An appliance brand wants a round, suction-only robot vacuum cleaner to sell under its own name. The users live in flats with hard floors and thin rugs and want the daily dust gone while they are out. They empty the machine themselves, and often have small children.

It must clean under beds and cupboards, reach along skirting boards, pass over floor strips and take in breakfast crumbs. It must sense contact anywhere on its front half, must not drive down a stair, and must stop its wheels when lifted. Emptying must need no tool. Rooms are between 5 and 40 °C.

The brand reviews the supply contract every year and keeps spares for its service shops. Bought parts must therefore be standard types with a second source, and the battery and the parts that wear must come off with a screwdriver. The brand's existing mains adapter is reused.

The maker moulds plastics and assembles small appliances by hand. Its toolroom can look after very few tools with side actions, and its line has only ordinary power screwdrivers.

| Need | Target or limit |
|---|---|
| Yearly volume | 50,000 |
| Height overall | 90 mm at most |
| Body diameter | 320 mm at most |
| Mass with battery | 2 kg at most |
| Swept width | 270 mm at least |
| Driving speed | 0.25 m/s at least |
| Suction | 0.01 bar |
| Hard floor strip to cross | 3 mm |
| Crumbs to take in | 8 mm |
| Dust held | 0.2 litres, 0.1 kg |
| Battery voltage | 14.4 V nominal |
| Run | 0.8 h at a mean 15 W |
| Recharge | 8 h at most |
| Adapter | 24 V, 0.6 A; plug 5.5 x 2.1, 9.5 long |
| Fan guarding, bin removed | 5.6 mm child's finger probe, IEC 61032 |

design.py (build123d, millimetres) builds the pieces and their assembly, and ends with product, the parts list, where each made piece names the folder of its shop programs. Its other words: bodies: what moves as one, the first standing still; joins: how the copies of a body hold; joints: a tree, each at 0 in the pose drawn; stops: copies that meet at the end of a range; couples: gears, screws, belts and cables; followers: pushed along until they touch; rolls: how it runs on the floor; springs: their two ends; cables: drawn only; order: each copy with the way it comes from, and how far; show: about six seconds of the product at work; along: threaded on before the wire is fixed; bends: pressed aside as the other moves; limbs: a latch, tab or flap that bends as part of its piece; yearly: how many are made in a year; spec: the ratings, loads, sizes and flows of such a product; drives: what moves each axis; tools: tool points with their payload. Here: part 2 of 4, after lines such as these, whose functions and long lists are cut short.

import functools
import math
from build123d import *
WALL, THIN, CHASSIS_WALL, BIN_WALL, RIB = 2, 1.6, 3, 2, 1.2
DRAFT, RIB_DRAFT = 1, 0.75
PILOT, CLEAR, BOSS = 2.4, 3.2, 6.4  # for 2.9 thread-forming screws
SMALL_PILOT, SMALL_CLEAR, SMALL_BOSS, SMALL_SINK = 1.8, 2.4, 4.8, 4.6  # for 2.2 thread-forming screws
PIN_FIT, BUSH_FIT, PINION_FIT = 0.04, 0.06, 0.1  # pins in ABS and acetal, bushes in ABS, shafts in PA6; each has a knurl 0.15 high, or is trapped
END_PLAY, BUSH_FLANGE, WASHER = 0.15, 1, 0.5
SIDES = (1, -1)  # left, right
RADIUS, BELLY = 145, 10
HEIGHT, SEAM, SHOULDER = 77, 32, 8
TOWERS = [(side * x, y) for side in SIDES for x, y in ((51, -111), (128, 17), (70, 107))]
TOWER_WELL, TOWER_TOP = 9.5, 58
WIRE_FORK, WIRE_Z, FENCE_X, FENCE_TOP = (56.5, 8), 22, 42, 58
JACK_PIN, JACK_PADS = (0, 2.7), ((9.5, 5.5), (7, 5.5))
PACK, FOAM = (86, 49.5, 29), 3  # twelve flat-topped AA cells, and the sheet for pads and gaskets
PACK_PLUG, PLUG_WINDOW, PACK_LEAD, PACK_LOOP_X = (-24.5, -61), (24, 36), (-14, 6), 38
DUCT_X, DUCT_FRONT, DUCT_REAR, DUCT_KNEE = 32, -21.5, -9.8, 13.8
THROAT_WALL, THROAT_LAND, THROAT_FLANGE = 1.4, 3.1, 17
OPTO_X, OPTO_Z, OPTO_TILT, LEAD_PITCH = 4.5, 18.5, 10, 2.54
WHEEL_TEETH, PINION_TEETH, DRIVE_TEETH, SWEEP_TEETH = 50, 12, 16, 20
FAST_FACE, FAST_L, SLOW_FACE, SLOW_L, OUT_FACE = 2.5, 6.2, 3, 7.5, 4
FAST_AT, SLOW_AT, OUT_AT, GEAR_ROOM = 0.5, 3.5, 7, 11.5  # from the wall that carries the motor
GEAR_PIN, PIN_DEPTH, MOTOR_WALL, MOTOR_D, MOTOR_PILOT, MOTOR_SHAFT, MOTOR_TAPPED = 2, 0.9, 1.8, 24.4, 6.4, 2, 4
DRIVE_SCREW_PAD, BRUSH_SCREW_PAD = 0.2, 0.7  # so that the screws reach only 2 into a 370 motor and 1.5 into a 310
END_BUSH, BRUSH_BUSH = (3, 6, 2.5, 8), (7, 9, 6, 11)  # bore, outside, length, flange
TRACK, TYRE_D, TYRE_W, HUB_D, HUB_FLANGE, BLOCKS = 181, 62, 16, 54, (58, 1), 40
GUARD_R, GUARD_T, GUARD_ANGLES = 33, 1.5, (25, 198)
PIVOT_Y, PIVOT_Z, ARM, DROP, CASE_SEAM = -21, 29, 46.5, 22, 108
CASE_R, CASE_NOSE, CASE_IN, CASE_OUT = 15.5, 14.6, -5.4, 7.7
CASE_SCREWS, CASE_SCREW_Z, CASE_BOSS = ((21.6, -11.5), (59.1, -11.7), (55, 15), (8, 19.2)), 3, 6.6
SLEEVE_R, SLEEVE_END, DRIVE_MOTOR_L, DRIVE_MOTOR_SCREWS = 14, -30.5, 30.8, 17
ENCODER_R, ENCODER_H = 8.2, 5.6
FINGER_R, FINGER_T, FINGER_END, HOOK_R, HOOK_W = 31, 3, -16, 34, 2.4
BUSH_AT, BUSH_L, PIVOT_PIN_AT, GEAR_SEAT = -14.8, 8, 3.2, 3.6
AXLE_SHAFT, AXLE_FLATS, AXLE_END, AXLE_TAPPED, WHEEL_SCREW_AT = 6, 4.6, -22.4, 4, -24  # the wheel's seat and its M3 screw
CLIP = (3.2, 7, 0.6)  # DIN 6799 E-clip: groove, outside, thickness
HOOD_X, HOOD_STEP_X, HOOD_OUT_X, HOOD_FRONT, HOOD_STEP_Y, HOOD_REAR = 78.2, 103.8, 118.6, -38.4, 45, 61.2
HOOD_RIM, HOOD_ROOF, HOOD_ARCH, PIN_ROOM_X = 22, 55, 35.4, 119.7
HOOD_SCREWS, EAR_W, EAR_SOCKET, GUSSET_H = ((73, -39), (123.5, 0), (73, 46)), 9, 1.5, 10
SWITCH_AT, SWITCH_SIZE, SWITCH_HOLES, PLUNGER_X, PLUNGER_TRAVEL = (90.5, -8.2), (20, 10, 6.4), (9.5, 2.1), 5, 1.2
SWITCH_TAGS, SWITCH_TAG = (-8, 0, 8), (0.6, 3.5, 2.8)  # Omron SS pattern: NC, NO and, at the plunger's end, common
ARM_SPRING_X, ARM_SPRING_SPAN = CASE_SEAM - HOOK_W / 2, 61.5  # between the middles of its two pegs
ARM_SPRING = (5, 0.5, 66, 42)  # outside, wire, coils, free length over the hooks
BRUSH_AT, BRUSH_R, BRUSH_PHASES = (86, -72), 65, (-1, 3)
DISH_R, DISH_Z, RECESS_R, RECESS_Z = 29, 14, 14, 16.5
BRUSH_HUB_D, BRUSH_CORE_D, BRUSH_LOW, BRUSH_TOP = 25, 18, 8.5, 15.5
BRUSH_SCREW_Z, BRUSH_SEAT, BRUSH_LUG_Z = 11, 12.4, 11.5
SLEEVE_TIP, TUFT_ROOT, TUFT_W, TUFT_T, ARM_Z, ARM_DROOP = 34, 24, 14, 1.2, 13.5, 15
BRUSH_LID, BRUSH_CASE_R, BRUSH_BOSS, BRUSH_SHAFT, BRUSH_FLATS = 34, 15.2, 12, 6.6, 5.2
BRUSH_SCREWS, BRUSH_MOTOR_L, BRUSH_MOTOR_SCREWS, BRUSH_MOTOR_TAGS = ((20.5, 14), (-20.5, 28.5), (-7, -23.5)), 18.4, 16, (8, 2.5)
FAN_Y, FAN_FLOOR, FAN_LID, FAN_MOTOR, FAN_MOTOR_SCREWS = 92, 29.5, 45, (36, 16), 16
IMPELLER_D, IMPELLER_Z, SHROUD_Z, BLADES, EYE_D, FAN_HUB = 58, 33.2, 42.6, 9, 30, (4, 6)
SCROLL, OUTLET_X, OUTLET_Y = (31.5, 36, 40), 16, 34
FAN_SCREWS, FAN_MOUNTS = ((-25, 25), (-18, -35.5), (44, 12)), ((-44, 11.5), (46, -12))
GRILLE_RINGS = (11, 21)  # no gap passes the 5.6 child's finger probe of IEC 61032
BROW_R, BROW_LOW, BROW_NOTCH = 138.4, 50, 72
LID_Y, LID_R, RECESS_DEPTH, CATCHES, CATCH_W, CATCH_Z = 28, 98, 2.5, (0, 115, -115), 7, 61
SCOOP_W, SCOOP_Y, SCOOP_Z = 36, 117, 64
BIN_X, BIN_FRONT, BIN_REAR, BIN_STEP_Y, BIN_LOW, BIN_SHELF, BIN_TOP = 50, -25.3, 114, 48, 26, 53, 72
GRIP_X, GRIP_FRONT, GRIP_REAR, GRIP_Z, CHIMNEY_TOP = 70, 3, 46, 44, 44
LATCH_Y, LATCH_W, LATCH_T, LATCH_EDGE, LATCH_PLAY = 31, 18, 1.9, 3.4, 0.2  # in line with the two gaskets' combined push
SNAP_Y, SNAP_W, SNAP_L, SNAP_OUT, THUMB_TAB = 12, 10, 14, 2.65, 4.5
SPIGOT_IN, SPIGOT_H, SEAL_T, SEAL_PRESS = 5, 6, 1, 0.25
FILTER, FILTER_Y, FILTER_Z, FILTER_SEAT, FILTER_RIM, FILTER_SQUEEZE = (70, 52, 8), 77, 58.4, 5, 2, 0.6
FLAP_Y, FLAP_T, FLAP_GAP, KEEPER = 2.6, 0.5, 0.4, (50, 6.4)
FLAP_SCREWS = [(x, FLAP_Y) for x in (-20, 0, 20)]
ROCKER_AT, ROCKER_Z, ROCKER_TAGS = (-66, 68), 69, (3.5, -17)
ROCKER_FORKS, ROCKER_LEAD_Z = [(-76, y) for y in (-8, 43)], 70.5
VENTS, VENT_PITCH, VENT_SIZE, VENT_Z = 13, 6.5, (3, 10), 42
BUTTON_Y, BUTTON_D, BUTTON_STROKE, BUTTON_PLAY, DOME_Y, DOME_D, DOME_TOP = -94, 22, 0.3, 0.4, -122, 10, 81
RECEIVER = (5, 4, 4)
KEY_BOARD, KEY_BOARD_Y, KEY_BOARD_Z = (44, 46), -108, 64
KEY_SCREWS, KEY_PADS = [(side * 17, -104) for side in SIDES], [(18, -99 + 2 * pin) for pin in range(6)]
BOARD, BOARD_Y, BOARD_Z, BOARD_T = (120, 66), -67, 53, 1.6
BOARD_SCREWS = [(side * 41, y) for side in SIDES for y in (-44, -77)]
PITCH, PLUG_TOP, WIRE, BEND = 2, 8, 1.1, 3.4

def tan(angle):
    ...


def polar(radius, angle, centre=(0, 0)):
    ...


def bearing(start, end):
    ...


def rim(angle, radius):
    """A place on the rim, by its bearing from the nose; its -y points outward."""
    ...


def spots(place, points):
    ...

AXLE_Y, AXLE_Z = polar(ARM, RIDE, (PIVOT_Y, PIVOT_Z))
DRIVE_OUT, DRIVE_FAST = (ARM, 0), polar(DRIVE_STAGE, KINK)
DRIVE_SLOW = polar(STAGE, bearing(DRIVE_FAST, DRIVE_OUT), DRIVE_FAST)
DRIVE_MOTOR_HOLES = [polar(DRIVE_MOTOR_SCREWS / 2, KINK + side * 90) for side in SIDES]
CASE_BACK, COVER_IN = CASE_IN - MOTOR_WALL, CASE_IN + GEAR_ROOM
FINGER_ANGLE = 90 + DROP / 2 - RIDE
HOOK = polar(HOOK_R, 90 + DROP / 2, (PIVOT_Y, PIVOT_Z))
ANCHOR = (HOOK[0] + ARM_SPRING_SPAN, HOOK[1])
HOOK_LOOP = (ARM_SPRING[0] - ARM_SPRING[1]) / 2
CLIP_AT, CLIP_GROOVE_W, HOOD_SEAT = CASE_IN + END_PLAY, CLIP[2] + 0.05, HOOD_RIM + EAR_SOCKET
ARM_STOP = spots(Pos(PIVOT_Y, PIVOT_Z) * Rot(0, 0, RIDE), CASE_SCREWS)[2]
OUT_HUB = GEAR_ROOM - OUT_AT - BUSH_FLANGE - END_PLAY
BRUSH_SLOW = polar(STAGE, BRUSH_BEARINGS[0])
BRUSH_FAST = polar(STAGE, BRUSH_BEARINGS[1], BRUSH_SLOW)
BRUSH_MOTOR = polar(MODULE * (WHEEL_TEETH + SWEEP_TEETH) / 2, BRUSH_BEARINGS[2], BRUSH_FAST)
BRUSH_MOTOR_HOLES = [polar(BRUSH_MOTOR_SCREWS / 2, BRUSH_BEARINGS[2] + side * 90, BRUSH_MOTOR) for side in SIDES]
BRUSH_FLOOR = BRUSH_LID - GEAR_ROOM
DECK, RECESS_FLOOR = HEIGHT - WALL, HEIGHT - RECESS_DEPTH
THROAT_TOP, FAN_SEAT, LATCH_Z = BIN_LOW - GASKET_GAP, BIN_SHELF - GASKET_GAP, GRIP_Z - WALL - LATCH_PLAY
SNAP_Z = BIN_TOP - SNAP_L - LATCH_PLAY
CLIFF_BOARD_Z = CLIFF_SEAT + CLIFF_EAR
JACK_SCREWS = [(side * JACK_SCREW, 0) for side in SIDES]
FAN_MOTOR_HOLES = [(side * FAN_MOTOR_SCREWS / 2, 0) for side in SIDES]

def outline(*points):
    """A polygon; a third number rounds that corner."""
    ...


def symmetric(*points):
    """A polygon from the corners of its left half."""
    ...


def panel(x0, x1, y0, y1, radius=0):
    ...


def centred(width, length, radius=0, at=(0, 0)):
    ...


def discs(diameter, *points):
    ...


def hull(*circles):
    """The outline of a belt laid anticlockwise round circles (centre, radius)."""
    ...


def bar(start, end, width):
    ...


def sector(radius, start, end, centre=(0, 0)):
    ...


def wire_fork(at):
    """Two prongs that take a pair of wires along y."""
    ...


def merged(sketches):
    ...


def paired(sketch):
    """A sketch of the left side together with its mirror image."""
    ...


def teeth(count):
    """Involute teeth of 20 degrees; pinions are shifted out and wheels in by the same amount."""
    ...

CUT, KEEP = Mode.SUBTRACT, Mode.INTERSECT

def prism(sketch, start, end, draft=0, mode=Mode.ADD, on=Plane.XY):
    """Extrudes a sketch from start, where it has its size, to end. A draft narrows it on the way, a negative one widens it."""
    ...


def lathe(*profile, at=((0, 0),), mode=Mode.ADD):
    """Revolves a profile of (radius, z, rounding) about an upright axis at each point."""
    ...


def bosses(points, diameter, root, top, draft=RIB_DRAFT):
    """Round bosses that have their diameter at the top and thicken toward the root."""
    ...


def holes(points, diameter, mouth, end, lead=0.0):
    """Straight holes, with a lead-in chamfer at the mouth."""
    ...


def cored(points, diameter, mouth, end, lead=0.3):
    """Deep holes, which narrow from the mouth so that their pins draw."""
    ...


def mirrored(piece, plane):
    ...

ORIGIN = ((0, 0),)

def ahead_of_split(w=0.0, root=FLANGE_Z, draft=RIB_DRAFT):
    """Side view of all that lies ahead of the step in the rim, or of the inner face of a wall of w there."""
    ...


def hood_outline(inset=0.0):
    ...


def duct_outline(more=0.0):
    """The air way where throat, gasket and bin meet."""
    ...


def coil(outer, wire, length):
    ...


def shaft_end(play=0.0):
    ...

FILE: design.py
def make_brush_gear():
    """The brush drive's last gear, moulded with its shaft, which runs in two bronze bushes."""
    top = BRUSH_LID - OUT_AT
    with BuildPart() as part:
        prism(teeth(WHEEL_TEETH), top - OUT_FACE, top)
        prism(discs(20), top - OUT_FACE, top - WALL, 5, CUT)
        bosses(ORIGIN, 9, top - WALL, top - OUT_HUB, 5)
        bosses(ORIGIN, 3.7, top, BRUSH_LID - BUSH_FLANGE - END_PLAY)
        prism(discs(END_BUSH[0] - 0.2), top, BRUSH_LID + MOTOR_WALL - 0.3)
        prism(discs(BRUSH_BUSH[0] - 0.15), top - OUT_HUB, BRUSH_TOP + 0.3, RIB_DRAFT)
        prism(shaft_end(), BRUSH_TOP + 0.3, BRUSH_SEAT, RIB_DRAFT)
        cored(ORIGIN, PILOT, BRUSH_SEAT, top - WALL)
    return part.part


# Wheel modules


def case_outline(inset=0.0):
    nose, fast, out = ((0, 0), CASE_NOSE - inset), (DRIVE_FAST, CASE_R - inset), (DRIVE_OUT, CASE_R - inset)
    return hull(nose, fast) + hull(fast, out)


def case_shell(depth, wall):
    """One half of the gear case, from its seam to depth, with the four screw bosses."""
    prism(case_outline() + discs(CASE_BOSS, *CASE_SCREWS), 0, depth, RIB_DRAFT)
    prism(case_outline(THIN) - discs(CASE_BOSS, *CASE_SCREWS), 0, depth - math.copysign(wall, depth), RIB_DRAFT, CUT)


def guard_outline():
    """Side view of the mudguard over the wheel."""
    return sector(GUARD_R, *GUARD_ANGLES, DRIVE_OUT)


@functools.cache
def make_left_gear_case():
    finger = Rot(0, 0, FINGER_ANGLE)
    half = FINGER_T / 2
    hook = outline((FINGER_R - 1, -half), (HOOK_R + 4.5, -half, 0.5), (HOOK_R + 4.5, half + 2, 0.5),
                   (HOOK_R + 3, half + 2), (HOOK_R + 3, half), (FINGER_R - 1, half))
    web = panel(0, ARM, -7, 7) - discs(2 * SLEEVE_R - 2)  # from the sleeve to the mudguard's rim
    with BuildPart() as part:
        prism((case_outline() + discs(CASE_BOSS, *CASE_SCREWS)) & guard_outline(), 0, CASE_BACK, -RIB_DRAFT)  # this stretch draws toward the seam
        case_shell(CASE_BACK, MOTOR_WALL)
        # Mudguard: a side plate, and a rim round the tyre whose ends show in the wheel's opening
        prism(guard_outline() - case_outline(THIN), CASE_BACK, CASE_BACK - RIB)
        prism(guard_outline() + web - discs(2 * (GUARD_R - GUARD_T), DRIVE_OUT), CASE_BACK, (TRACK - TYRE_W) / 2 - CASE_SEAM, RIB_DRAFT)
        # The sleeve holds the motor and is the arm's inner journal
        lathe((MOTOR_D / 2 + 0.15, CASE_BACK), (SLEEVE_R + 0.3, CASE_BACK), (SLEEVE_R - 0.02, SLEEVE_END + 0.4),
              (SLEEVE_R - 0.4, SLEEVE_END), (MOTOR_D / 2 + 0.5, SLEEVE_END))
        # Finger with the spring's hook, and the rib that takes end thrust
        prism(finger * panel(CASE_NOSE - 1.2, FINGER_R, -half, half), 0, FINGER_END, RIB_DRAFT)
        prism(finger * hook, 0, -HOOK_W)
        prism(finger * panel(SLEEVE_R - 0.8, SLEEVE_R + 3, -1, 1), FINGER_END + 1, HOOD_X + THIN + 0.6 - CASE_SEAM, RIB_DRAFT)
        # Seats of the bush and the gear pins
        bosses([DRIVE_OUT], 10.2, CASE_BACK, BUSH_AT)
        bosses([DRIVE_SLOW], 4.4, CASE_BACK, CASE_BACK - 1.1)
        bosses([DRIVE_FAST], 5, CASE_IN, CASE_IN + FAST_AT - 0.1)
        bosses([DRIVE_SLOW], 4.2, CASE_IN, CASE_IN + SLOW_AT - 0.1)
        bosses(DRIVE_MOTOR_HOLES, 6, CASE_IN, CASE_IN + DRIVE_SCREW_PAD)
        cored([DRIVE_OUT], 7.1, BUSH_AT, BUSH_AT + BUSH_L - 2.2, 0.4)
        holes([DRIVE_OUT], 7 - BUSH_FIT, BUSH_AT, BUSH_AT + BUSH_L)
        holes([DRIVE_OUT], 4.6, BUSH_AT, CASE_IN)
        holes([DRIVE_FAST], GEAR_PIN, CASE_IN + FAST_AT - 0.1, CASE_IN - PIN_DEPTH, 0.2)
        holes([DRIVE_SLOW], GEAR_PIN, CASE_IN + SLOW_AT - 0.1, CASE_IN - PIN_DEPTH - 1, 0.2)
        holes(ORIGIN, MOTOR_PILOT + 0.1, CASE_BACK, CASE_IN, 0.3)
        holes(DRIVE_MOTOR_HOLES, CLEAR, CASE_BACK, CASE_IN + DRIVE_SCREW_PAD)
        cored(CASE_SCREWS, SMALL_PILOT, 0, CASE_BACK)
    return part.part


def make_right_gear_case():
    return mirrored(make_left_gear_case(), Plane.XY)


@functools.cache
def make_left_gear_cover():
    fast_end, slow_end, thrust = CASE_IN + FAST_AT + FAST_L + END_PLAY, CASE_IN + SLOW_AT + SLOW_L + END_PLAY, HOOD_OUT_X - THIN - 0.3 - CASE_SEAM
    with BuildPart() as part:
        case_shell(CASE_OUT, CASE_OUT - COVER_IN)
        # Seats of the arm pin, the gear pins and the bush
        bosses(ORIGIN, 7.4, COVER_IN, PIVOT_PIN_AT - 1.2)
        bosses(ORIGIN, 7.4, CASE_OUT, thrust)
        bosses([DRIVE_FAST], 4.6, COVER_IN, fast_end)
        bosses([DRIVE_SLOW], 4.6, COVER_IN, slow_end)
        holes(ORIGIN, 4 - PIN_FIT, thrust, PIVOT_PIN_AT, 0.3)
        holes([DRIVE_FAST], GEAR_PIN, fast_end, CASE_IN - PIN_DEPTH + 12.1, 0.2)
        holes([DRIVE_SLOW], GEAR_PIN, slow_end, CASE_IN - PIN_DEPTH + 13.1, 0.2)
        holes([DRIVE_OUT], END_BUSH[1] - BUSH_FIT, COVER_IN, CASE_OUT, 0.3)
        cored(CASE_SCREWS, SMALL_SINK + 0.1, CASE_OUT, CASE_SCREW_Z, 0.1)
        holes(CASE_SCREWS, SMALL_CLEAR, CASE_SCREW_Z, 0)
    return part.part


def make_right_gear_cover():
    return mirrored(make_left_gear_cover(), Plane.XY)


def axle_end(play=0.0):
    return discs(AXLE_SHAFT + play) & centred(AXLE_FLATS + play, 2 * AXLE_SHAFT)


def axle_blank():
    """Its thick end runs against the bush."""
    gear, seat, shoulder = CASE_IN + OUT_AT, GEAR_SEAT / 2, BUSH_AT - 0.2
    steps = [(1.98, shoulder - 1), (1.98, gear - 0.4), (seat, gear), (seat, gear + OUT_HUB - 0.3),
             (1.48, gear + OUT_HUB), (1.48, CASE_OUT - 0.3), (1.2, CASE_OUT)]
    with BuildPart() as part:
        prism(axle_end(), shoulder, AXLE_END, RIB_DRAFT)
        lathe((0, shoulder - 1), *steps, (0, CASE_OUT))
    return part.part


def make_axle():
    """Flatted and tapped for the wheel, and knurled near the tip for the gear. An E-clip inside the case keeps it from sliding out."""
    with BuildPart() as part:
        add(axle_blank())
        holes(ORIGIN, 3, AXLE_END, AXLE_END + AXLE_TAPPED)
        prism(discs(CLIP[1]) - discs(CLIP[0]), CLIP_AT, CLIP_AT + CLIP_GROOVE_W, mode=CUT)
    return part.part


def hub_rim():
    """The hub's outside, with its inboard flange and the keys that carry the tyre's torque."""
    keys = merged(Rot(0, 0, angle) * panel(HUB_D / 2 - 1, HUB_D / 2 + 1, -0.8, 0.8) for angle in range(0, 360, 60))
    with BuildPart() as part:
        prism(discs(HUB_FLANGE[0]), -TYRE_W / 2, -TYRE_W / 2 - HUB_FLANGE[1])
        prism(discs(HUB_D), -TYRE_W / 2, TYRE_W / 2, RIB_DRAFT)
        prism(keys, -TYRE_W / 2, TYRE_W / 2 - 3, RIB_DRAFT)
    return part.part


@functools.cache
def make_wheel_hub():
    """A cup that opens toward the gear case. The axle's flats drive it, and a screw clamps the floor of its socket on the axle's end."""
    half, face, shift = TYRE_W / 2, -TYRE_W / 2 - HUB_FLANGE[1], CASE_SEAM - TRACK / 2
    head, end, boss = WHEEL_SCREW_AT + shift, AXLE_END + shift, BUSH_AT + shift - 0.4
    spokes = merged(Rot(0, 0, angle) * panel(3.6, HUB_D / 2 - 1, -0.6, 0.6) for angle in range(30, 360, 60))
    with BuildPart() as part:
        add(hub_rim())
        prism(discs(HUB_D - 3.6), half, face + 1.8, RIB_DRAFT, CUT)
        prism(spokes, boss - 1, face + 1, -RIB_DRAFT)
        bosses(ORIGIN, 10, face + 1, end)
        bosses(ORIGIN, 9, face + 1, boss)
        holes(ORIGIN, 6.6, face, head)
        holes(ORIGIN, CLEAR, head, end)
        prism(axle_end(0.1), boss, end, RIB_DRAFT, CUT)
    return part.part


@functools.cache
def make_tyre():
    """Two rows of blocks, half a pitch apart."""
    with BuildPart() as part:
        for row, side in enumerate(SIDES):
            with BuildSketch(mode=Mode.PRIVATE) as tread:
                Circle(TYRE_D / 2)
                with PolarLocations(TYRE_D / 2, BLOCKS, row * 180 / BLOCKS):
                    Rectangle(2.6, 1.4, mode=CUT)
            prism(tread.sketch, 0, side * TYRE_W / 2, RIB_DRAFT)
        add(hub_rim(), mode=CUT)
    return part.part


@functools.cache
def hood_body(w):
    """The hood as a full solid (w = 0), or the room that a wall of w leaves in it."""
    low, arch = HOOD_RIM - w, HOOD_ARCH - w
    front, rear = HOOD_FRONT - 1 + w, HOOD_STEP_Y + 1 - w
    flat = outline((front, 0), (rear, 0), (rear, HOOD_ROOF - w, 6 - w), (front, HOOD_ROOF - w, 9 - w))
    with BuildPart() as wheel_bay:
        prism(discs(2 * arch, (AXLE_Y, AXLE_Z)) + outline((AXLE_Y, 0), (AXLE_Y + arch + 0.6, 0), (AXLE_Y + arch, AXLE_Z), (AXLE_Y, AXLE_Z)),
              0, RADIUS, on=Plane.YZ)
        prism(panel(0, HOOD_STEP_X - w, -RADIUS, RADIUS), low, HEIGHT, RIB_DRAFT, KEEP)
    with BuildPart() as part:
        prism(flat, 0, RADIUS, on=Plane.YZ)
        add(wheel_bay.part)
        prism(hood_outline(w), low, HEIGHT, RIB_DRAFT, KEEP)
    return part.part


def finger_window():
    """What the arm's finger sweeps; its rear end stops the arm's drop."""
    rear = spots(Pos(PIVOT_Y, PIVOT_Z) * Rot(0, 0, 90 - DROP / 2), [(radius, -FINGER_T / 2) for radius in (22, 32)])
    return outline(*rear, *[(HOOK[0] - FINGER_T / 2, z) for _, z in reversed(rear)])


def hook_window():
    """It lets the hood come straight down over the finger's hook."""
    return panel(CASE_SEAM - HOOK_W - 0.6, CASE_SEAM + 0.6, HOOK[0] - 5, HOOK[0])


def gussets(x, y):
    """Two webs from a hood's ear up its wall."""
    wall, inward = (HOOD_X, 1) if x < HOOD_X else (HOOD_OUT_X, -1)
    root, tip, foot = wall + inward * THIN / 2, x - inward, HOOD_SEAT + WALL
    with BuildPart() as part:
        webs = merged(panel(root, tip, y + side * (EAR_W / 2 - 0.1), y + side * (EAR_W / 2 - 0.1 - RIB)) for side in SIDES)
        prism(webs, foot, foot + GUSSET_H, RIB_DRAFT)
        prism(outline((root, foot), (tip, foot), (wall, foot + GUSSET_H), (root, foot + GUSSET_H)), -y - EAR_W, -y + EAR_W, mode=KEEP, on=Plane.XZ)
    return part.part


def bearing_notch(radius):
    return hull(((PIVOT_Y, PIVOT_Z), radius), ((PIVOT_Y, 0), radius + 0.3))


def anchor_window():
    y = ANCHOR[0] + FINGER_T / 2
    return panel(ARM_SPRING_X - HOOK_W / 2, ARM_SPRING_X + HOOK_W / 2, y, y + 2.2)


@functools.cache
def make_left_hood():
    (y, z), (switch_x, switch_y) = ANCHOR, SWITCH_AT
    peg, screw = [(switch_x + side * SWITCH_HOLES[0] / 2, switch_y + SWITCH_HOLES[1]) for side in SIDES]
    ears = merged(bar((x, y0), (HOOD_X if x < HOOD_X else HOOD_OUT_X, max(y0, HOOD_FRONT + 1.5)), EAR_W) for x, y0 in HOOD_SCREWS)
    with BuildPart() as part:
        add(hood_body(0))
        prism(ears - centred(2 * HOOD_X, MOTOR_D + 1.2, at=(0, PIVOT_Y)), HOOD_RIM, HOOD_SEAT + WALL, RIB_DRAFT)  # they pass the motor on the way down
        add([gussets(*point) for point in HOOD_SCREWS[1:]])  # these two ears carry the wheel's load
        prism(panel(HOOD_OUT_X - 1, PIN_ROOM_X + 1.4, PIVOT_Y - 4, PIVOT_Y + 4), HOOD_RIM, PIVOT_Z + 4, RIB_DRAFT)
        add(hood_body(THIN), mode=CUT)
        # The robot's weight stands on this rib, over the gear case's rear boss
        prism(panel(HOOD_STEP_X - THIN, HOOD_OUT_X - 1, ARM_STOP[0] - 1, ARM_STOP[0] + 1), HOOD_ROOF - 1, ARM_STOP[1] + CASE_BOSS / 2, RIB_DRAFT)
        # Upper halves of the arm's bearings; the outer one traps the pin
        prism(bearing_notch(SLEEVE_R + 0.2), HOOD_X - 1, HOOD_X + 3, mode=CUT, on=Plane.YZ)
        prism(bearing_notch(2.1), HOOD_OUT_X - 3, PIN_ROOM_X, mode=CUT, on=Plane.YZ)
        prism(finger_window(), CASE_SEAM + FINGER_END - 0.6, CASE_SEAM + 0.6, mode=CUT, on=Plane.YZ)
        prism(hook_window(), HOOD_ROOF - 3, HOOD_ROOF, mode=CUT)
        # The spring's hook with its brace, and the drop switch's peg and boss
        prism(centred(HOOK_W, FINGER_T, at=(ARM_SPRING_X, y)), z + 4.5, HOOD_ROOF - 1, -RIB_DRAFT)
        prism(centred(HOOK_W, 4, at=(ARM_SPRING_X, y + FINGER_T / 2)), z + 3, z + 4.5)
        prism(centred(THIN, 20, at=(ARM_SPRING_X, y - 10.5)), HOOD_ROOF - 1, z - 3.2, RIB_DRAFT)
        prism(anchor_window(), HOOD_ROOF - 3, HOOD_ROOF, mode=CUT)
        bosses([peg], 2.2, HOOD_ROOF, HOOD_ROOF + 3)
        bosses([screw], SMALL_BOSS, HOOD_ROOF - 1, HOOD_ROOF - 7)
        cored([screw], SMALL_PILOT, HOOD_ROOF, HOOD_ROOF - 7)
        # Sockets on the chassis's bosses: the two by the pivot line up the halves of the bearings, and the rear one has play
        holes(HOOD_SCREWS[:2], BOSS + 0.1, HOOD_RIM, HOOD_SEAT, 0.3)
        holes(HOOD_SCREWS[2:], BOSS + 0.4, HOOD_RIM, HOOD_SEAT, 0.2)
        holes(HOOD_SCREWS, CLEAR, HOOD_SEAT, HOOD_SEAT + WALL)
    return part.part


def make_right_hood():
    return mirrored(make_left_hood(), Plane.YZ)


def make_arm_spring():
    outer, wire = ARM_SPRING[:2]
    ends = [(0, HOOK_LOOP + along) for along in (0, ARM_SPRING_SPAN)]
    with BuildPart() as part:
        add(Pos(0, 0, 2 * HOOK_LOOP) * coil(outer, wire, ARM_SPRING_SPAN - 2 * HOOK_LOOP))
        prism(bar(*ends, outer) - bar(*ends, outer - 2 * wire), -wire / 2 + 0.02, wire / 2 - 0.02, on=Plane.XZ)
    return part.part


# Side brushes


def brush_case_outline(inset=0.0):
    radius = BRUSH_CASE_R - inset
    return hull(((0, 0), radius), (BRUSH_SLOW, radius), (BRUSH_FAST, radius), (BRUSH_MOTOR, MOTOR_D / 2 + 0.8 - inset))


def brush_flange():
    return brush_case_outline() + merged(bar(point, polar(6, bearing(point, (BRUSH_FAST[0] / 2, BRUSH_FAST[1] / 3)), point), 7.4)
        for point in BRUSH_SCREWS)


@functools.cache
def make_left_brush_case():
    low, fast_end, slow_end = BRUSH_FLOOR - THIN, BRUSH_LID - FAST_AT - FAST_L - END_PLAY, BRUSH_LID - SLOW_AT - SLOW_L - END_PLAY
    pin_top = BRUSH_LID + PIN_DEPTH
    with BuildPart() as part:
        prism(brush_case_outline(0.05), BRUSH_LID - WALL, low, RIB_DRAFT)
        prism(brush_flange(), BRUSH_LID - WALL, BRUSH_LID)
        prism(brush_case_outline(THIN), BRUSH_LID, BRUSH_FLOOR, RIB_DRAFT, CUT)
        bosses(ORIGIN, BRUSH_BOSS, low, RECESS_Z - 0.15)  # it bears on the felt washer
        bosses([BRUSH_FAST], 4.6, BRUSH_FLOOR, fast_end)
        bosses([BRUSH_SLOW], 4.6, BRUSH_FLOOR, slow_end)
        bosses([BRUSH_SLOW], 4.4, low, low - 1)
        cored(ORIGIN, BRUSH_BUSH[1] + 0.03, BRUSH_FLOOR, BRUSH_FLOOR + BUSH_FLANGE - BRUSH_BUSH[2] - 0.1)
        holes(ORIGIN, BRUSH_BUSH[0] + 0.4, low, BRUSH_TOP)
        holes([BRUSH_FAST], GEAR_PIN, fast_end, pin_top - 12.1, 0.2)
        holes([BRUSH_SLOW], GEAR_PIN, slow_end, pin_top - 14.1, 0.2)
        holes(BRUSH_SCREWS, CLEAR, BRUSH_LID, BRUSH_LID - WALL)
    return part.part


def make_right_brush_case():
    return mirrored(make_left_brush_case(), Plane.YZ)


@functools.cache
def make_left_brush_cover():
    """It carries the motor."""
    top = BRUSH_LID + MOTOR_WALL
    with BuildPart() as part:
        prism(brush_flange(), BRUSH_LID, top)
        bosses([BRUSH_FAST], 5, BRUSH_LID, BRUSH_LID - FAST_AT + 0.1)
        bosses([BRUSH_SLOW], 4.2, BRUSH_LID, BRUSH_LID - SLOW_AT + 0.1)
        bosses(BRUSH_MOTOR_HOLES, 4.1, BRUSH_LID, BRUSH_LID - BRUSH_SCREW_PAD)
        holes([BRUSH_FAST], GEAR_PIN, BRUSH_LID - FAST_AT + 0.1, BRUSH_LID + PIN_DEPTH, 0.2)
        holes([BRUSH_SLOW], GEAR_PIN, BRUSH_LID - SLOW_AT + 0.1, BRUSH_LID + PIN_DEPTH, 0.2)
        holes(ORIGIN, END_BUSH[1] - BUSH_FIT, BRUSH_LID, top, 0.3)
        holes([BRUSH_MOTOR], MOTOR_PILOT + 0.1, top, BRUSH_LID, 0.3)
        holes(BRUSH_MOTOR_HOLES, 2.2, top, BRUSH_LID - BRUSH_SCREW_PAD)
        holes(BRUSH_SCREWS, CLEAR, top, BRUSH_LID)
    return part.part


def make_right_brush_cover():
    return mirrored(make_left_brush_cover(), Plane.YZ)


BRUSH_ARMS = [Rot(0, 0, angle) * Pos(0, 0, ARM_Z) * Rot(0, ARM_DROOP, 0) for angle in (-90, 30, 150)]


def tuft_root():
    return panel(TUFT_ROOT, SLEEVE_TIP + 0.5, -1.7, 1.7)


def tuft_outline():
    """A bundle of nylon bristles that fans out from its sleeve."""
    root, reach, strands = SLEEVE_TIP + 0.5, BRUSH_R + 1, 7
    fan = outline((root, -1.7), (reach, -TUFT_W / 2), (reach, TUFT_W / 2), (root, 1.7))
    gaps = [TUFT_W * (k / strands - 0.5) for k in range(1, strands)]
    return tuft_root() + fan - merged(outline((SLEEVE_TIP + 9, gap * 0.45), (reach + 0.1, gap - 0.2), (reach + 0.1, gap + 0.2)) for gap in gaps)

@functools.cache
def make_tuft():
    """Left straight, the bristles would reach 4 below the floor; it bends them until their ends lie on it."""
    root, droop = SLEEVE_TIP + 0.5, math.radians(ARM_DROOP)
    bend = (ARM_Z - root * math.sin(droop) - TUFT_T / 2 - 0.05) / (1 - math.cos(droop))
    curve = sector(bend + TUFT_T / 2, -90, -60, (root, bend)) - discs(2 * bend - TUFT_T, (root, bend))
    with BuildPart() as part:
        prism(panel(TUFT_ROOT, root, -TUFT_T / 2, TUFT_T / 2) + curve, -TUFT_W, TUFT_W, on=Plane.XZ)
        prism(tuft_outline(), -TUFT_T, ARM_Z, mode=KEEP)
    return part.part


def brush_core():
    """The hard hub's outside, with the lugs that key the rubber to it."""
    radius = BRUSH_CORE_D / 2
    lugs = merged(Rot(0, 0, angle) * panel(radius - 1, radius + 1.4, -2, 2) for angle in range(0, 360, 60))
    with BuildPart() as part:
        lathe((0, BRUSH_LOW), (radius - 0.05, BRUSH_LOW), (radius, BRUSH_LUG_Z), (radius - 0.07, BRUSH_TOP), (0, BRUSH_TOP))
        prism(lugs, BRUSH_LUG_Z, BRUSH_LUG_Z + THIN)
    return part.part


@functools.cache
def make_brush_hub():
    """The shaft's flats drive it, and the screw clamps the floor of its socket on the shaft's end."""
    with BuildPart() as part:
        add(brush_core())
        prism(discs(BRUSH_CORE_D - 3) - discs(BRUSH_BOSS - 1.6), BRUSH_TOP, BRUSH_LOW + THIN, DRAFT, CUT)
        prism(shaft_end(0.1), BRUSH_TOP, BRUSH_SEAT, RIB_DRAFT, CUT)
        prism(shaft_end(0.7), BRUSH_TOP, BRUSH_TOP - 0.4, 40, CUT)
        holes(ORIGIN, 6.6, BRUSH_LOW, BRUSH_SCREW_Z, 0.4)
        holes(ORIGIN, CLEAR, BRUSH_SCREW_Z, BRUSH_SEAT)
    return part.part


@functools.cache
def make_brush():
    """A rubber ring with three drooping sleeves, moulded over the hard hub and the tufts."""
    with BuildPart() as sleeve:
        left = [(BRUSH_HUB_D / 2 - 3, 5.5), (BRUSH_HUB_D / 2 + 3, 2.7, 6), (SLEEVE_TIP, 2.6)]
        prism(outline(*left, *[(x, -y, *rest) for x, y, *rest in reversed(left)]), -1.6, 1.6)
        chamfer([edge for edge in sleeve.edges().filter_by(Axis.Z, reverse=True) if abs(edge.center().Y) > 2], 0.6)
        prism(tuft_root(), -TUFT_T / 2, TUFT_T / 2, mode=CUT)
    with BuildPart() as part:
        hub = BRUSH_HUB_D / 2
        lathe((0, BRUSH_LOW), (hub - 0.3, BRUSH_LOW, 1.4), (hub, BRUSH_LOW + 1.7), (hub - 0.2, BRUSH_TOP), (0, BRUSH_TOP))
        add([arm * sleeve.part for arm in BRUSH_ARMS])
        add(brush_core(), mode=CUT)
    return part.part


def make_felt_washer():
    with BuildPart() as part:
        prism(discs(14) - discs(BRUSH_SHAFT - 0.15), 0, 1)
    return part.part


# Fan


def scroll(w):
    """The volute's spiral room with its outlet, or its outside with a wall of w."""
    rear, front, side = (radius + w for radius in SCROLL)
    tongue, end = OUTLET_X - w, OUTLET_Y + (0 if w else 1)
    with BuildSketch() as sketch:
        with BuildLine():
            start = (tongue, math.sqrt(rear**2 - tongue**2))
            RadiusArc(start, (0, rear), -rear)
            CenterArc((0, (rear - front) / 2), (rear + front) / 2, 90, 180)
            CenterArc((0, side - front), side, 270, 90)
            Polyline((side, side - front), (side, end), (tongue, end), start)
        make_face()
    return sketch.sketch


def mount_ears():
    """Forks for the rubber grommets."""
    forks = merged(bar(point, polar(12, bearing(point, (0, 0)), point), 10) for point in FAN_MOUNTS)
    return forks - discs(6, *FAN_MOUNTS) - merged(bar(point, polar(-8, bearing(point, (0, 0)), point), 5.2) for point in FAN_MOUNTS)


def make_volute():
    floor = FAN_FLOOR + THIN
    with BuildPart() as part:
        prism(scroll(THIN), FAN_LID, FAN_FLOOR, -RIB_DRAFT)
        bosses(FAN_SCREWS, SMALL_BOSS + 0.4, FAN_FLOOR, FAN_LID)
        prism(mount_ears(), FAN_FLOOR, floor)
        prism(scroll(0), FAN_LID, floor, RIB_DRAFT, CUT)
        cored(FAN_SCREWS, SMALL_PILOT, FAN_LID, FAN_LID - 6)
        prism(discs(2.8, *FAN_SCREWS), FAN_FLOOR, FAN_LID - 5.5, DRAFT, CUT)
        holes(ORIGIN, MOTOR_PILOT + 0.1, FAN_FLOOR, floor, 0.3)
        holes(FAN_MOTOR_HOLES, 2.2, FAN_FLOOR, floor)
    return part.part


def make_volute_cover():
    """Its raised seat carries the gasket; the neck overlaps the shroud's lip, and a grille keeps fingers out."""
    top, neck, seat = FAN_LID + THIN, EYE_D / 2 + 0.3, EYE_D / 2 + 6
    bars = [Rot(0, 0, angle) * centred(EYE_D + 2, RIB) for angle in (0, 60, 120)]
    grille = merged([*bars, *[discs(diameter + 1) - discs(diameter - 1) for diameter in GRILLE_RINGS]])
    with BuildPart() as part:
        prism(scroll(THIN) + discs(SMALL_BOSS + 0.4, *FAN_SCREWS) - discs(2 * seat + 1), FAN_LID, top)
        lathe((neck + 0.1, FAN_LID), (neck + 1.3, FAN_LID), (neck + 1.5, FAN_SEAT - THIN), (seat - 1.2, FAN_SEAT - THIN),
              (seat, FAN_LID), (seat + 1.5, FAN_LID), (seat + 1.5, top),
              (seat + 0.2, FAN_SEAT), (neck, FAN_SEAT))
        prism(grille, FAN_SEAT - 2, FAN_SEAT)
        holes(FAN_SCREWS, SMALL_CLEAR, top, FAN_LID)
    return part.part


def make_impeller():
    """A disc with blades that curve back from its anticlockwise run, moulded over a brass hub."""
    disc, tip = IMPELLER_Z + 1.4, IMPELLER_D / 2 - 0.6
    with BuildPart() as part:
        prism(discs(IMPELLER_D), IMPELLER_Z, disc)
        with BuildSketch(mode=Mode.PRIVATE) as blade:
            with BuildLine():
                ThreePointArc(polar(EYE_D / 2 - 1, 0), polar(21.5, -32), polar(tip - 0.3, -55))
            SlotArc(blade.pending_edges[0], 1.2)
        prism(merged(Rot(0, 0, 360 * k / BLADES) * blade.sketch for k in range(BLADES)), disc, SHROUD_Z, RIB_DRAFT)
        top = IMPELLER_Z + FAN_HUB[1]
        lathe((0, disc), (5, disc), (3.8, disc + 1.2), (3.7, top), (0, top))
        holes(ORIGIN, FAN_HUB[0], IMPELLER_Z, top)
    return part.part


def make_shroud():
    """Welded on the blades; the lip under its eye centres it."""
    eye, top = EYE_D / 2, SHROUD_Z + 1.2
    with BuildPart() as part:
        lathe((eye - 0.4, SHROUD_Z), (IMPELLER_D / 2, SHROUD_Z), (IMPELLER_D / 2, top), (eye - 0.4, top))
        lathe((eye - 2.7, SHROUD_Z - 1), (eye - 1.65, SHROUD_Z - 1), (eye - 1.65, SHROUD_Z), (eye - 0.2, SHROUD_Z),
              (eye - 0.2, FAN_LID + 1), (eye - 1.3, FAN_LID + 1), (eye - 1.3, top), (eye - 2.7, top))
    return part.part


def make_fan_gasket():
    with BuildPart() as part:
        prism(discs(EYE_D + 9.5) - discs(EYE_D + 3), 0, FOAM)
    return part.part


# Top shell, lid and bin


def bin_outline(more=0.0):
    """The bin's rim."""
    return symmetric((BIN_X + more, BIN_FRONT - more, 8 + more), (BIN_X + more, BIN_REAR + more, 28 + more))


def stepped_tub(more, low, shelf, top):
    """A tub of the bin's shape, larger by more: deep in front, with a shelf over the fan."""
    step = BIN_STEP_Y + more
    with BuildPart() as part:
        prism(bin_outline(more + (top - BIN_TOP) * tan(DRAFT)), top, low, DRAFT)
        prism(outline((step - 0.6, 0), (2 * RADIUS, 0), (2 * RADIUS, shelf), (step + 0.4, shelf)), -RADIUS, RADIUS, mode=CUT, on=Plane.YZ)
    return part.part


@functools.cache
def crown(w):
    """The top shell as a full solid (w = 0), or the room that a wall of w leaves in it."""
    low = SEAM - w
    with BuildPart() as brow:
        prism(ahead_of_split(w, SEAM), -2 * RADIUS, 2 * RADIUS, on=Plane.YZ)
        lathe((0, 0), (BROW_R - w + 0.8, 0), (BROW_R - w, HEIGHT + 1), (0, HEIGHT + 1), mode=CUT)
    with BuildPart() as part:
        lathe((0, low), (RADIUS - w, low), (RADIUS - w - 0.8, HEIGHT - w, SHOULDER - w), (0, HEIGHT - w))
        add(brow.part, mode=CUT)
    return part.part


@functools.cache
def hollows(w):
    """The lid's recess with the wells in it (w = 0), or their bulk with a wall of w."""
    top = HEIGHT + 1 if not w else HEIGHT - w / 4
    with BuildPart() as scoop:  # open to the tail, it takes two fingertips under the lid's edge
        prism(panel(-SCOOP_W / 2 - w, SCOOP_W / 2 + w, SCOOP_Y - w, RADIUS + 20, 6 + w), top, SCOOP_Z - w, DRAFT)
        if w:
            add(crown(1), mode=KEEP)
    with BuildPart() as part:
        prism(discs(2 * (LID_R + 0.65 + w), (0, LID_Y)), top, RECESS_FLOOR - w, DRAFT)
        add(stepped_tub(1 + w * THIN / WALL, BIN_LOW - WALL - w, BIN_SHELF - WALL - w, DECK))
        prism(panel(-GRIP_X - w, GRIP_X + w, GRIP_FRONT - w, GRIP_REAR + w, 8 + w), DECK, GRIP_Z - w, DRAFT)
        prism(centred(18 + 2 * w, 24 + 2 * w, 1.5 + w, ROCKER_AT), DECK, ROCKER_Z - w, DRAFT)
        add(scoop.part)
    return part.part


def beside_bin(inner, outer, width, y):
    """A rectangle on each side of the bin, measured outward from its rim."""
    return paired(panel(BIN_X + inner, BIN_X + outer, y - width / 2, y + width / 2))


def latch_slots():
    """The bin's latches pass down through them, and catch under the floors of the grip wells."""
    with BuildPart() as part:
        prism(beside_bin(-1, LATCH_EDGE, LATCH_W + 2, LATCH_Y), GRIP_Z - WALL, GRIP_Z + 0.5, -RIB_DRAFT)
        prism(beside_bin(-1, LATCH_EDGE, LATCH_W + 2, LATCH_Y), GRIP_Z - WALL, LATCH_Z - 4.5, 3)
    return part.part


def vent_slots(reach=RADIUS + 1):
    with BuildPart() as part:
        slots = merged(centred(*VENT_SIZE, 1.2, ((k - (VENTS - 1) / 2) * VENT_PITCH, VENT_Z)) for k in range(VENTS))
        prism(slots, -RADIUS + 12, -reach, on=Plane.XZ)
    return part.part


def at_catches(sketch):
    """A sketch at each of the lid's catches; its -y points outward from the lid's edge."""
    return merged(Pos(0, LID_Y) * rim(angle, LID_R) * sketch for angle in CATCHES)


def catch_slots():
    """Each has a funnel for its mouth."""
    half = CATCH_W / 2 + 1.5
    slot, mouth = panel(-half, half, -0.3, 3.6), panel(-half - 1.5, half + 1.5, -0.8, 5.1)
    with BuildPart() as one:
        prism(slot, RECESS_FLOOR - WALL - 0.1, RECESS_FLOOR)
        loft([Pos(0, 0, RECESS_FLOOR - 1.5) * slot, Pos(0, 0, RECESS_FLOOR) * mouth], ruled=True)
        prism(mouth, RECESS_FLOOR, HEIGHT + 1)
    return [Pos(0, LID_Y) * rim(angle, LID_R) * one.part for angle in CATCHES]


def brow_notch():
    """Front view of the opening through which the bumper's links and levers reach."""
    return symmetric((BROW_NOTCH + 3, SEAM - 1), (BROW_NOTCH, BROW_LOW, 2))


def deck_ribs():
    """Ribs that stiffen the deck round the lid and tie the screw bosses to the wall."""
    spokes = merged(Rot(0, 0, bearing((0, 0), point)) * panel(math.hypot(*point) + 2.5, RADIUS, -0.6, 0.6) for point in TOWERS)
    fan = merged(Pos(0, LID_Y) * Rot(0, 0, angle) * panel(LID_R + 1.5, 2 * LID_R, -0.6, 0.6)
                 for angle in (-130, -145, -160, -175, -5, -20, -35, -50, 15, 30, 150, 165))
    with BuildPart() as part:
        prism(spokes, DECK + 0.5, DECK - 7, RIB_DRAFT)
        prism(fan, DECK + 0.5, DECK - 6, RIB_DRAFT)
        add(crown(1), mode=KEEP)
    return part.part


@functools.cache
def make_top_shell():
    well, clear = BIN_LOW - WALL, THROAT_LAND + 0.6
    with BuildPart() as part:
        add(crown(0))
        add(crown(WALL), mode=CUT)
        prism(brow_notch(), RADIUS / 2, RADIUS, mode=CUT, on=Plane.XZ)
        add(deck_ribs())
        add(hollows(WALL))
        prism(at_catches(panel(-CATCH_W, CATCH_W, -2.4, -0.3)), RECESS_FLOOR - WALL + 0.2, CATCH_Z, RIB_DRAFT)
        prism(merged(wire_fork(at) for at in ROCKER_FORKS), ROCKER_LEAD_Z - 3, RECESS_FLOOR - 1, -RIB_DRAFT)
        bosses(TOWERS, BOSS + 0.4, DECK + 0.5, TOWER_TOP)
        bosses(KEY_SCREWS, SMALL_BOSS, DECK + 0.5, KEY_BOARD_Z + BOARD_T)
        add(hollows(0), mode=CUT)
        # Rests for the bin
        prism(paired(panel(BIN_X - 12, BIN_X - 10.8, -5, BIN_STEP_Y - 8)), well - 1, BIN_LOW)
        prism(paired(panel(BIN_X - 12, BIN_X - 10.8, BIN_STEP_Y + 10, FAN_Y)), BIN_SHELF - WALL - 1, BIN_SHELF)
        # Openings
        prism(panel(-DUCT_X - clear, DUCT_X + clear, DUCT_FRONT - clear, DUCT_REAR + clear, 1), well - 3, well + 0.5, mode=CUT)
        holes([(0, FAN_Y)], EYE_D + 21, BIN_SHELF - WALL + 0.1, BIN_SHELF - 2 * WALL - 1)
        prism(centred(12.9, 19.2, at=ROCKER_AT), ROCKER_Z - 3, ROCKER_Z + 1, mode=CUT)  # for a 21 x 15 snap-in rocker switch
        add([*catch_slots(), latch_slots()], mode=CUT)
        holes([(0, BUTTON_Y)], BUTTON_D + 0.5, HEIGHT, DECK - 1, 0.6)
        holes([(0, DOME_Y)], DOME_D + 0.3, HEIGHT, DECK - 1, 0.3)
        add(vent_slots(), mode=CUT)
        cored(TOWERS, PILOT, TOWER_TOP, DECK - 0.5)
        cored(KEY_SCREWS, SMALL_PILOT, KEY_BOARD_Z + BOARD_T, DECK - 0.5)
    return part.part


def catch_taper():
    with BuildPart() as part:
        prism(at_catches(centred(CATCH_W, 8)), DECK, CATCH_Z - 6, RIB_DRAFT)
    return part.part


@functools.cache
def make_lid():
    """Three pointed, ramped catches hold it. They let go at about 2.5 N each, so a finger at the scoop lifts it with 4 N and the robot stays down."""
    inner = LID_R - 1.2
    barb = outline(
        (inner + 0.15, CATCH_Z - 4.5), (inner + 0.75, CATCH_Z - 4.5), (LID_R + 1.3, CATCH_Z - 1.6), (LID_R + 1.3, CATCH_Z - 1.2),
        (LID_R + 0.2, CATCH_Z + 0.35), (LID_R, DECK), (inner - 0.1, DECK))
    catch = revolve(Plane.YZ * barb, Axis.Z, 8)
    with BuildPart() as part:
        lathe((0, DECK), (LID_R, DECK), (LID_R, HEIGHT, 0.8), (0, HEIGHT), at=[(0, LID_Y)])
        prism(discs(2 * LID_R - 16, (0, LID_Y)) - discs(2 * LID_R - 18.4, (0, LID_Y)) - centred(24, 30, at=ROCKER_AT), DECK, RECESS_FLOOR)
        add([Pos(0, LID_Y) * Rot(0, 0, angle + 176) * catch & catch_taper() for angle in CATCHES])
        # Under a hand they bear on the bin
        prism(paired(panel(BIN_X - 16, BIN_X - 14.8, BIN_FRONT + 12, BIN_REAR - 20)), DECK, BIN_TOP + BIN_WALL + 0.6)
    return part.part


def filter_outline(more=0.0):
    return centred(FILTER[0] + 2 * more, FILTER[1] + 2 * more, 4 + more, (0, FILTER_Y))


@functools.cache
def make_bin():
    floor, shelf, seat = BIN_LOW + BIN_WALL, BIN_SHELF + BIN_WALL, FILTER_Z + FILTER_SEAT
    chimney = lambda w: panel(-DUCT_X - w, DUCT_X + w, BIN_FRONT, DUCT_REAR + w)
    with BuildPart() as inner:
        prism(chimney(1.7), CHIMNEY_TOP, floor - 1, -RIB_DRAFT)
        prism(chimney(0.3), CHIMNEY_TOP, floor - 1, RIB_DRAFT, CUT)
        prism(merged(panel(x - RIB / 2, x + RIB / 2, DUCT_REAR + 1, y) for x, y in FLAP_SCREWS), CHIMNEY_TOP, floor - 1, -RIB_DRAFT)
        bosses(FLAP_SCREWS, SMALL_BOSS, floor - 1, CHIMNEY_TOP)
        # The filter's seat squeezes its foam rim
        prism(filter_outline(1.1), seat, shelf - 1, -RIB_DRAFT)
        prism(filter_outline(-FILTER_SQUEEZE), FILTER_Z, seat, -DRAFT, CUT)
        prism(filter_outline(0.1), seat, seat - 1.5, 30, CUT)
        prism(filter_outline(-FILTER_RIM - 0.6), FILTER_Z, shelf - 1, mode=CUT)
        add(stepped_tub(-THIN / 2, BIN_LOW, BIN_SHELF, BIN_TOP), mode=KEEP)
    with BuildPart() as part:
        add(stepped_tub(0, BIN_LOW, BIN_SHELF, BIN_TOP))
        prism(beside_bin(-1.2, 1.1, SNAP_W + 2, SNAP_Y), BIN_TOP, BIN_TOP - SNAP_L, RIB_DRAFT)
        add(stepped_tub(-BIN_WALL, floor, shelf, BIN_TOP + 1), mode=CUT)
        add(inner.part)
        prism(discs(3.9, *FLAP_SCREWS), CHIMNEY_TOP, CHIMNEY_TOP + FLAP_GAP)  # the keeper seats on these collars
        cored(FLAP_SCREWS, SMALL_PILOT, CHIMNEY_TOP + FLAP_GAP, CHIMNEY_TOP - 5.5, 0.1)
        prism(discs(2.9, *FLAP_SCREWS), BIN_LOW, CHIMNEY_TOP - 7, DRAFT, CUT)
        prism(duct_outline(), BIN_LOW, floor, mode=CUT)
        prism(discs(EYE_D + 2, (0, FAN_Y)) & filter_outline(-FILTER_RIM - 0.8), BIN_SHELF, shelf, mode=CUT)
    return part.part


def arm_taper():
    """The draft on the narrow sides of the bin lid's latches and snaps."""
    with BuildPart() as part:
        prism(beside_bin(-1, 8, LATCH_W, LATCH_Y) + beside_bin(-1, 8, SNAP_W, SNAP_Y), BIN_TOP, LATCH_Z - 5, RIB_DRAFT)
    return part.part


def spigot(grip=0.0):
    """The bin lid's spigot as a full solid."""
    with BuildPart() as part:
        prism(bin_outline(-SPIGOT_IN - grip), BIN_TOP, BIN_TOP - SPIGOT_H, DRAFT)
    return part.part


@functools.cache
def make_bin_lid():
    """Two ramped snaps hold it on the bin; a push of about 5 N up under each flared thumb tab frees them and lifts it. Its two long latches
    hold the bin on its gaskets; the pinch that lifts the bin out frees them, and the bin's wall keeps them from bending too far."""
    top, hook = BIN_TOP + BIN_WALL, SNAP_Z
    splay, back, barb = (BIN_TOP - LATCH_Z) * tan(RIB_DRAFT), 0.8 + LATCH_T, LATCH_EDGE + 1
    latch = [(0.8, BIN_TOP), (0.85 + splay, LATCH_Z - 3.5), (2.5, LATCH_Z - 3.5), (barb, LATCH_Z - 0.8),
             (barb, LATCH_Z), (back + splay, LATCH_Z), (back, BIN_TOP)]
    tab = [(1.8, hook - 3.1), (1.8 + THUMB_TAB, hook - 3.1 - THUMB_TAB), (SNAP_OUT + 0.2 + THUMB_TAB, hook - 2.1 - THUMB_TAB), (SNAP_OUT + 0.2, hook - 2.1)]
    snap = [(0.2, hook - 0.4), (0.2, hook - 0.9), *tab, (SNAP_OUT, BIN_TOP), (SNAP_OUT - RIB, BIN_TOP), (SNAP_OUT - RIB - 0.2, hook + 0.2)]
    with BuildPart() as arms:
        for corners, y, width in ((latch, LATCH_Y, LATCH_W), (snap, SNAP_Y, SNAP_W)):
            prism(paired(outline(*[(BIN_X + x, z) for x, z in corners])), -y - width / 2 - 1, -y + width / 2 + 1, on=Plane.XZ)
        add(arm_taper(), mode=KEEP)
    with BuildPart() as part:
        prism(bin_outline() + beside_bin(-1, SNAP_OUT, SNAP_W + 6, SNAP_Y) + beside_bin(-1, back, LATCH_W, LATCH_Y), BIN_TOP, top)
        prism(bin_outline(-BIN_WALL - 0.15), BIN_TOP, BIN_TOP - 1, 15)  # this step centres it
        add(spigot())
        prism(bin_outline(-SPIGOT_IN - RIB), BIN_TOP - SPIGOT_H, BIN_TOP, DRAFT, CUT)
        prism(beside_bin(-0.9, SNAP_OUT - RIB, SNAP_W + 0.6, SNAP_Y), BIN_TOP, top, mode=CUT)
        add(arms.part)
    return part.part


def make_bin_seal():
    """A band that is stretched round the lid's spigot. Its lip wipes the bin's wall, whatever the lid's play, and the suction spreads it."""
    band, foot, tip = SEAL_T - SPIGOT_IN, BIN_TOP - SPIGOT_H, SEAL_PRESS - BIN_WALL
    edge = foot + (tip - band) / tan(30)
    with BuildPart() as part:
        prism(bin_outline(tip), edge, foot, 30)
        prism(bin_outline(tip - 0.9), edge, foot + 1, 30, CUT)
        prism(bin_outline(band), foot + 1, BIN_TOP - 1, DRAFT)
        add(spigot(0.04), mode=CUT)
    return part.part


def make_flap():
    """It lies on the bin's chimney, and about 100 Pa of suction lifts it wide."""
    with BuildPart() as part:
        prism(panel(-DUCT_X - 1.7, DUCT_X + 1.7, BIN_FRONT + 3, FLAP_Y + 5.1, 1), 0, FLAP_T)
        holes(FLAP_SCREWS, 4, 0, FLAP_T)
    return part.part


def make_flap_keeper():
    """Screwed down over the flap's root."""
    with BuildPart() as part:
        prism(centred(*KEEPER, 2, (0, FLAP_Y)), 0, THIN)
        holes(FLAP_SCREWS, SMALL_CLEAR, 0, THIN)
    return part.part


def make_filter_frame():
    """The coarse filter's frame: its skirt grips the top of the fine filter's foam rim."""
    low, top = FILTER_Z + FILTER_SEAT, FILTER_Z + FILTER[2]
    with BuildPart() as part:
        bars = merged(centred(2, FILTER[1], at=(side * FILTER[0] / 6, FILTER_Y)) for side in SIDES)
        prism(filter_outline(1.3), low, top + THIN, DRAFT)
        prism(filter_outline(-FILTER_SQUEEZE), top, low, -DRAFT, CUT)
        prism(filter_outline(0.1), low, low + 1.3, 35, CUT)
        prism(filter_outline(-2.5) - bars, top, top + THIN, mode=CUT)
    return part.part


def make_filter_mesh():
    with BuildPart() as part:
        prism(filter_outline(1), 0, 0.3)
    return part.part


def make_inlet_gasket():
    with BuildPart() as part:
        prism(duct_outline(THROAT_LAND) - duct_outline(), 0, FOAM)
    return part.part


def make_button():
    """It rests on its switch with play under the deck, and guides the light of the two lamps."""
    radius, plunger, flange = BUTTON_D / 2, KEY_BOARD_Z + BOARD_T + 5, DECK - BUTTON_PLAY
    with BuildPart() as part:
        lathe((0, DECK + 0.9), (0.6, DECK + 0.9), (0.7, plunger), (1.8, plunger), (1.9, DECK + 0.9), (radius - 1.5, DECK + 0.9),
              (radius - 1.4, flange - 1.2), (radius + 2, flange - 1.2), (radius + 2, flange),
              (radius, flange), (radius - 0.05, HEIGHT + 0.4, 0.8), (0, HEIGHT + 0.4))
    return part.part


def make_dome():
    """The remote's window, trapped between the deck and the key board. The polished 45 degree cone in its crown
    mirrors light from all round down the pipe to the receiver."""
    radius, foot, cone = DOME_D / 2, KEY_BOARD_Z + BOARD_T, 3
    pipe_end, ceiling = foot + RECEIVER[2] + 0.5, DECK + 1
    with BuildPart() as part:
        lathe((0, pipe_end), (1.8, pipe_end), (1.95, ceiling), (radius - 1.4, ceiling), (radius - 1.3, DECK - 1.4), (radius + 0.1, DECK - 1.4),
              (radius + 0.2, foot), (radius + 1.6, foot), (radius + 1.5, DECK), (radius, DECK), (radius - 0.1, DOME_TOP, 0.8),
              (cone + 0.2, DOME_TOP), (0.2, DOME_TOP - cone), (0, DOME_TOP - cone))
    return part.part


# Boards


def bare_board(sketch, screws, hole):
    with BuildPart() as part:
        prism(sketch, 0, BOARD_T)
        holes(screws, hole, 0, BOARD_T)
    return part.part


def make_main_board():
    return bare_board(centred(*BOARD, 3, (0, BOARD_Y)), BOARD_SCREWS, CLEAR)


def make_key_board():
    return bare_board(centred(*KEY_BOARD, 6, (0, KEY_BOARD_Y)), KEY_SCREWS, SMALL_CLEAR)


def make_jack_board():
    x, y = JACK_PIN
    legs = [bar((x - 1, y), (x + 1, y), 1), bar((x - 1, y - 6), (x + 1, y - 6), 1), bar((x - 4.7, y - 4), (x - 4.7, y - 2), 1)]
    return bare_board(centred(30, 16, 2) - merged(legs), JACK_SCREWS, SMALL_CLEAR)


# Bought parts


def pan_screw(diameter, length, head, height, point):
    with BuildPart() as part:
        lathe((0, -length), (diameter * (0.1 if point > 1 else 0.38), -length), (diameter / 2, point - length), (diameter / 2, 0),
              (head / 2, 0), (head / 2, height * 0.55), (head / 3, height), (0, height))
        prism(centred(head * 0.55, head * 0.13) + centred(head * 0.13, head * 0.55), height, height / 2, mode=CUT)
    return part.part


@functools.cache
def tapping_screw(diameter, length):
    return pan_screw(diameter, length, round(1.9 * diameter, 1), round(0.83 * diameter, 1), 0.8 * diameter)


def dowel(diameter, length):
    edge = diameter / 10
    with BuildPart() as part:
        lathe((0, 0), (diameter / 2 - edge, 0), (diameter / 2, edge), (diameter / 2, length - edge), (diameter / 2 - edge, length), (0, length))
    return part.part


def ring(bore, outer, length):
    return coil(outer, (outer - bore) / 2, length)


def flanged(bore, outer, length, flange, flange_t=BUSH_FLANGE):
    with BuildPart() as part:
        lathe((bore / 2, 0), (flange / 2, 0), (flange / 2, flange_t), (outer / 2, flange_t), (outer / 2, length), (bore / 2, length))
    return part.part


def motor_can(diameter, length, screws, thread):
    """A motor's case below its mounting face, with pilot and two tapped holes on x."""
    with BuildPart() as part:
        lathe((0, -length), (diameter / 2, -length, 0.6), (diameter / 2, 0, 0.8), (MOTOR_PILOT / 2, 0), (MOTOR_PILOT / 2, 1.4), (0, 1.4))
        holes(ORIGIN, MOTOR_SHAFT + 0.1, 1.4, -length)
        holes([(side * screws / 2, 0) for side in SIDES], thread, 0, -MOTOR_TAPPED)
    return part.part


def make_drive_motor():
    """Size 370, with the Hall encoder's board on its tail."""
    tail = -DRIVE_MOTOR_L
    with BuildPart() as part:
        add(motor_can(MOTOR_D, DRIVE_MOTOR_L, DRIVE_MOTOR_SCREWS, 3))
        prism(discs(22) - discs(4), tail, tail - 1.6)
        prism(centred(1.6, 4, at=(-ENCODER_R, 0)) + centred(2.4, 11, at=(ENCODER_R, 0)), tail - 1.6, tail - ENCODER_H)
    return part.part


def make_drive_rotor():
    tail = -DRIVE_MOTOR_L
    with BuildPart() as part:
        lathe((0, tail - 5.2), (6.5, tail - 5.2), (6.5, tail - 2.2), (MOTOR_SHAFT / 2, tail - 2.2),
              (MOTOR_SHAFT / 2, 5.7), (MOTOR_SHAFT / 2 - 0.2, 6), (0, 6))
    return part.part


def make_brush_rotor():
    with BuildPart() as part:
        lathe((0, 1 - BRUSH_MOTOR_L), (MOTOR_SHAFT / 2, 1 - BRUSH_MOTOR_L), (MOTOR_SHAFT / 2, 5.5), (MOTOR_SHAFT / 2 - 0.2, 5.8), (0, 5.8))
    return part.part


def make_fan_hub():
    return ring(MOTOR_SHAFT - 0.02, *FAN_HUB)


def make_brush_motor():
    """Size 310."""
    with BuildPart() as part:
        add(motor_can(MOTOR_D, BRUSH_MOTOR_L, BRUSH_MOTOR_SCREWS, 2))
        prism(paired(centred(0.6, 2, at=(BRUSH_MOTOR_TAGS[0], 0))), -BRUSH_MOTOR_L, -BRUSH_MOTOR_L - BRUSH_MOTOR_TAGS[1])
    return part.part


def make_fan_motor():
    with BuildPart() as part:
        add(motor_can(*FAN_MOTOR, FAN_MOTOR_SCREWS, 2))
        prism(centred(6, 4, at=(0, -FAN_MOTOR[0] / 2)), WIRE_Z - FAN_FLOOR - 2, WIRE_Z - FAN_FLOOR + 2)
    return part.part


def make_battery():
    with BuildPart() as part:
        prism(centred(PACK[0], PACK[2], 7, (0, PACK[2] / 2)), -PACK[1] / 2, PACK[1] / 2, on=Plane.XZ)
        prism(centred(5, 8, at=(PACK_LEAD[0] - 2.5, PACK_LEAD[1])), PACK[2], PACK[2] + 1.3)
    return part.part


def make_drop_switch():
    width, depth, height = SWITCH_SIZE
    with BuildPart() as part:
        prism(centred(width, depth, 0.6), 0, height)
        prism(merged(centred(*SWITCH_TAG[:2], at=(x, (depth + SWITCH_TAG[1]) / 2)) for x in SWITCH_TAGS),
              (height - SWITCH_TAG[2]) / 2, (height + SWITCH_TAG[2]) / 2)
        holes([(side * SWITCH_HOLES[0] / 2, SWITCH_HOLES[1]) for side in SIDES], SMALL_CLEAR, 0, height)
        prism(discs(2.6, (PLUNGER_X, height / 2)), depth / 2, depth / 2 - 3 - PLUNGER_TRAVEL, mode=CUT, on=Plane.XZ)
    return part.part


def make_drop_plunger():
    with BuildPart() as part:
        lathe((0, -3), (1.25, -3), (1.25, 1.8, 1), (0, 1.8))
    return part.part


def make_light_barrier():
    """A slotted photo-interrupter, standing on z = 0 with its slot along x."""
    with BuildPart() as part:
        prism(centred(6, 13), 0, 10.7)
        prism(centred(7, 5), 3.2, 11, mode=CUT)
    return part.part


def make_opto():
    """A 3 mm infrared part that looks down and inward, on leads that end at z = 0."""
    with BuildPart() as lens:
        lathe((0, -5.2), (1.5, -5.2, 1.4), (1.5, -1), (1.9, -1), (1.9, 0), (0, 0))
    with BuildPart() as part:
        add(Pos(0, 0, OPTO_Z - CLIFF_BOARD_Z) * Rot(0, OPTO_TILT, 0) * lens.part)
        prism(merged(centred(0.5, 0.5, at=(0, side * LEAD_PITCH / 2)) for side in SIDES), OPTO_Z - CLIFF_BOARD_Z - 0.3, 0)
    return part.part


def socket_width(pins):
    return PITCH * pins + 1.9


@functools.cache
def socket(pins):
    with BuildPart() as part:
        prism(centred(socket_width(pins), 4.5), 0, 6)
        prism(centred(socket_width(pins) - 1, 3.5) + centred(PITCH * (pins - 1), 2, at=(0, -2)), 1.6, 6, mode=CUT)
    return part.part


@functools.cache
def plug(pins):
    with BuildPart() as part:
        prism(centred(socket_width(pins) - 1, 3.54) + centred(PITCH * (pins - 1), 1, at=(0, -1.75)), 1.6, 6)
        prism(centred(socket_width(pins), 4.5), 6, PLUG_TOP)
    return part.part
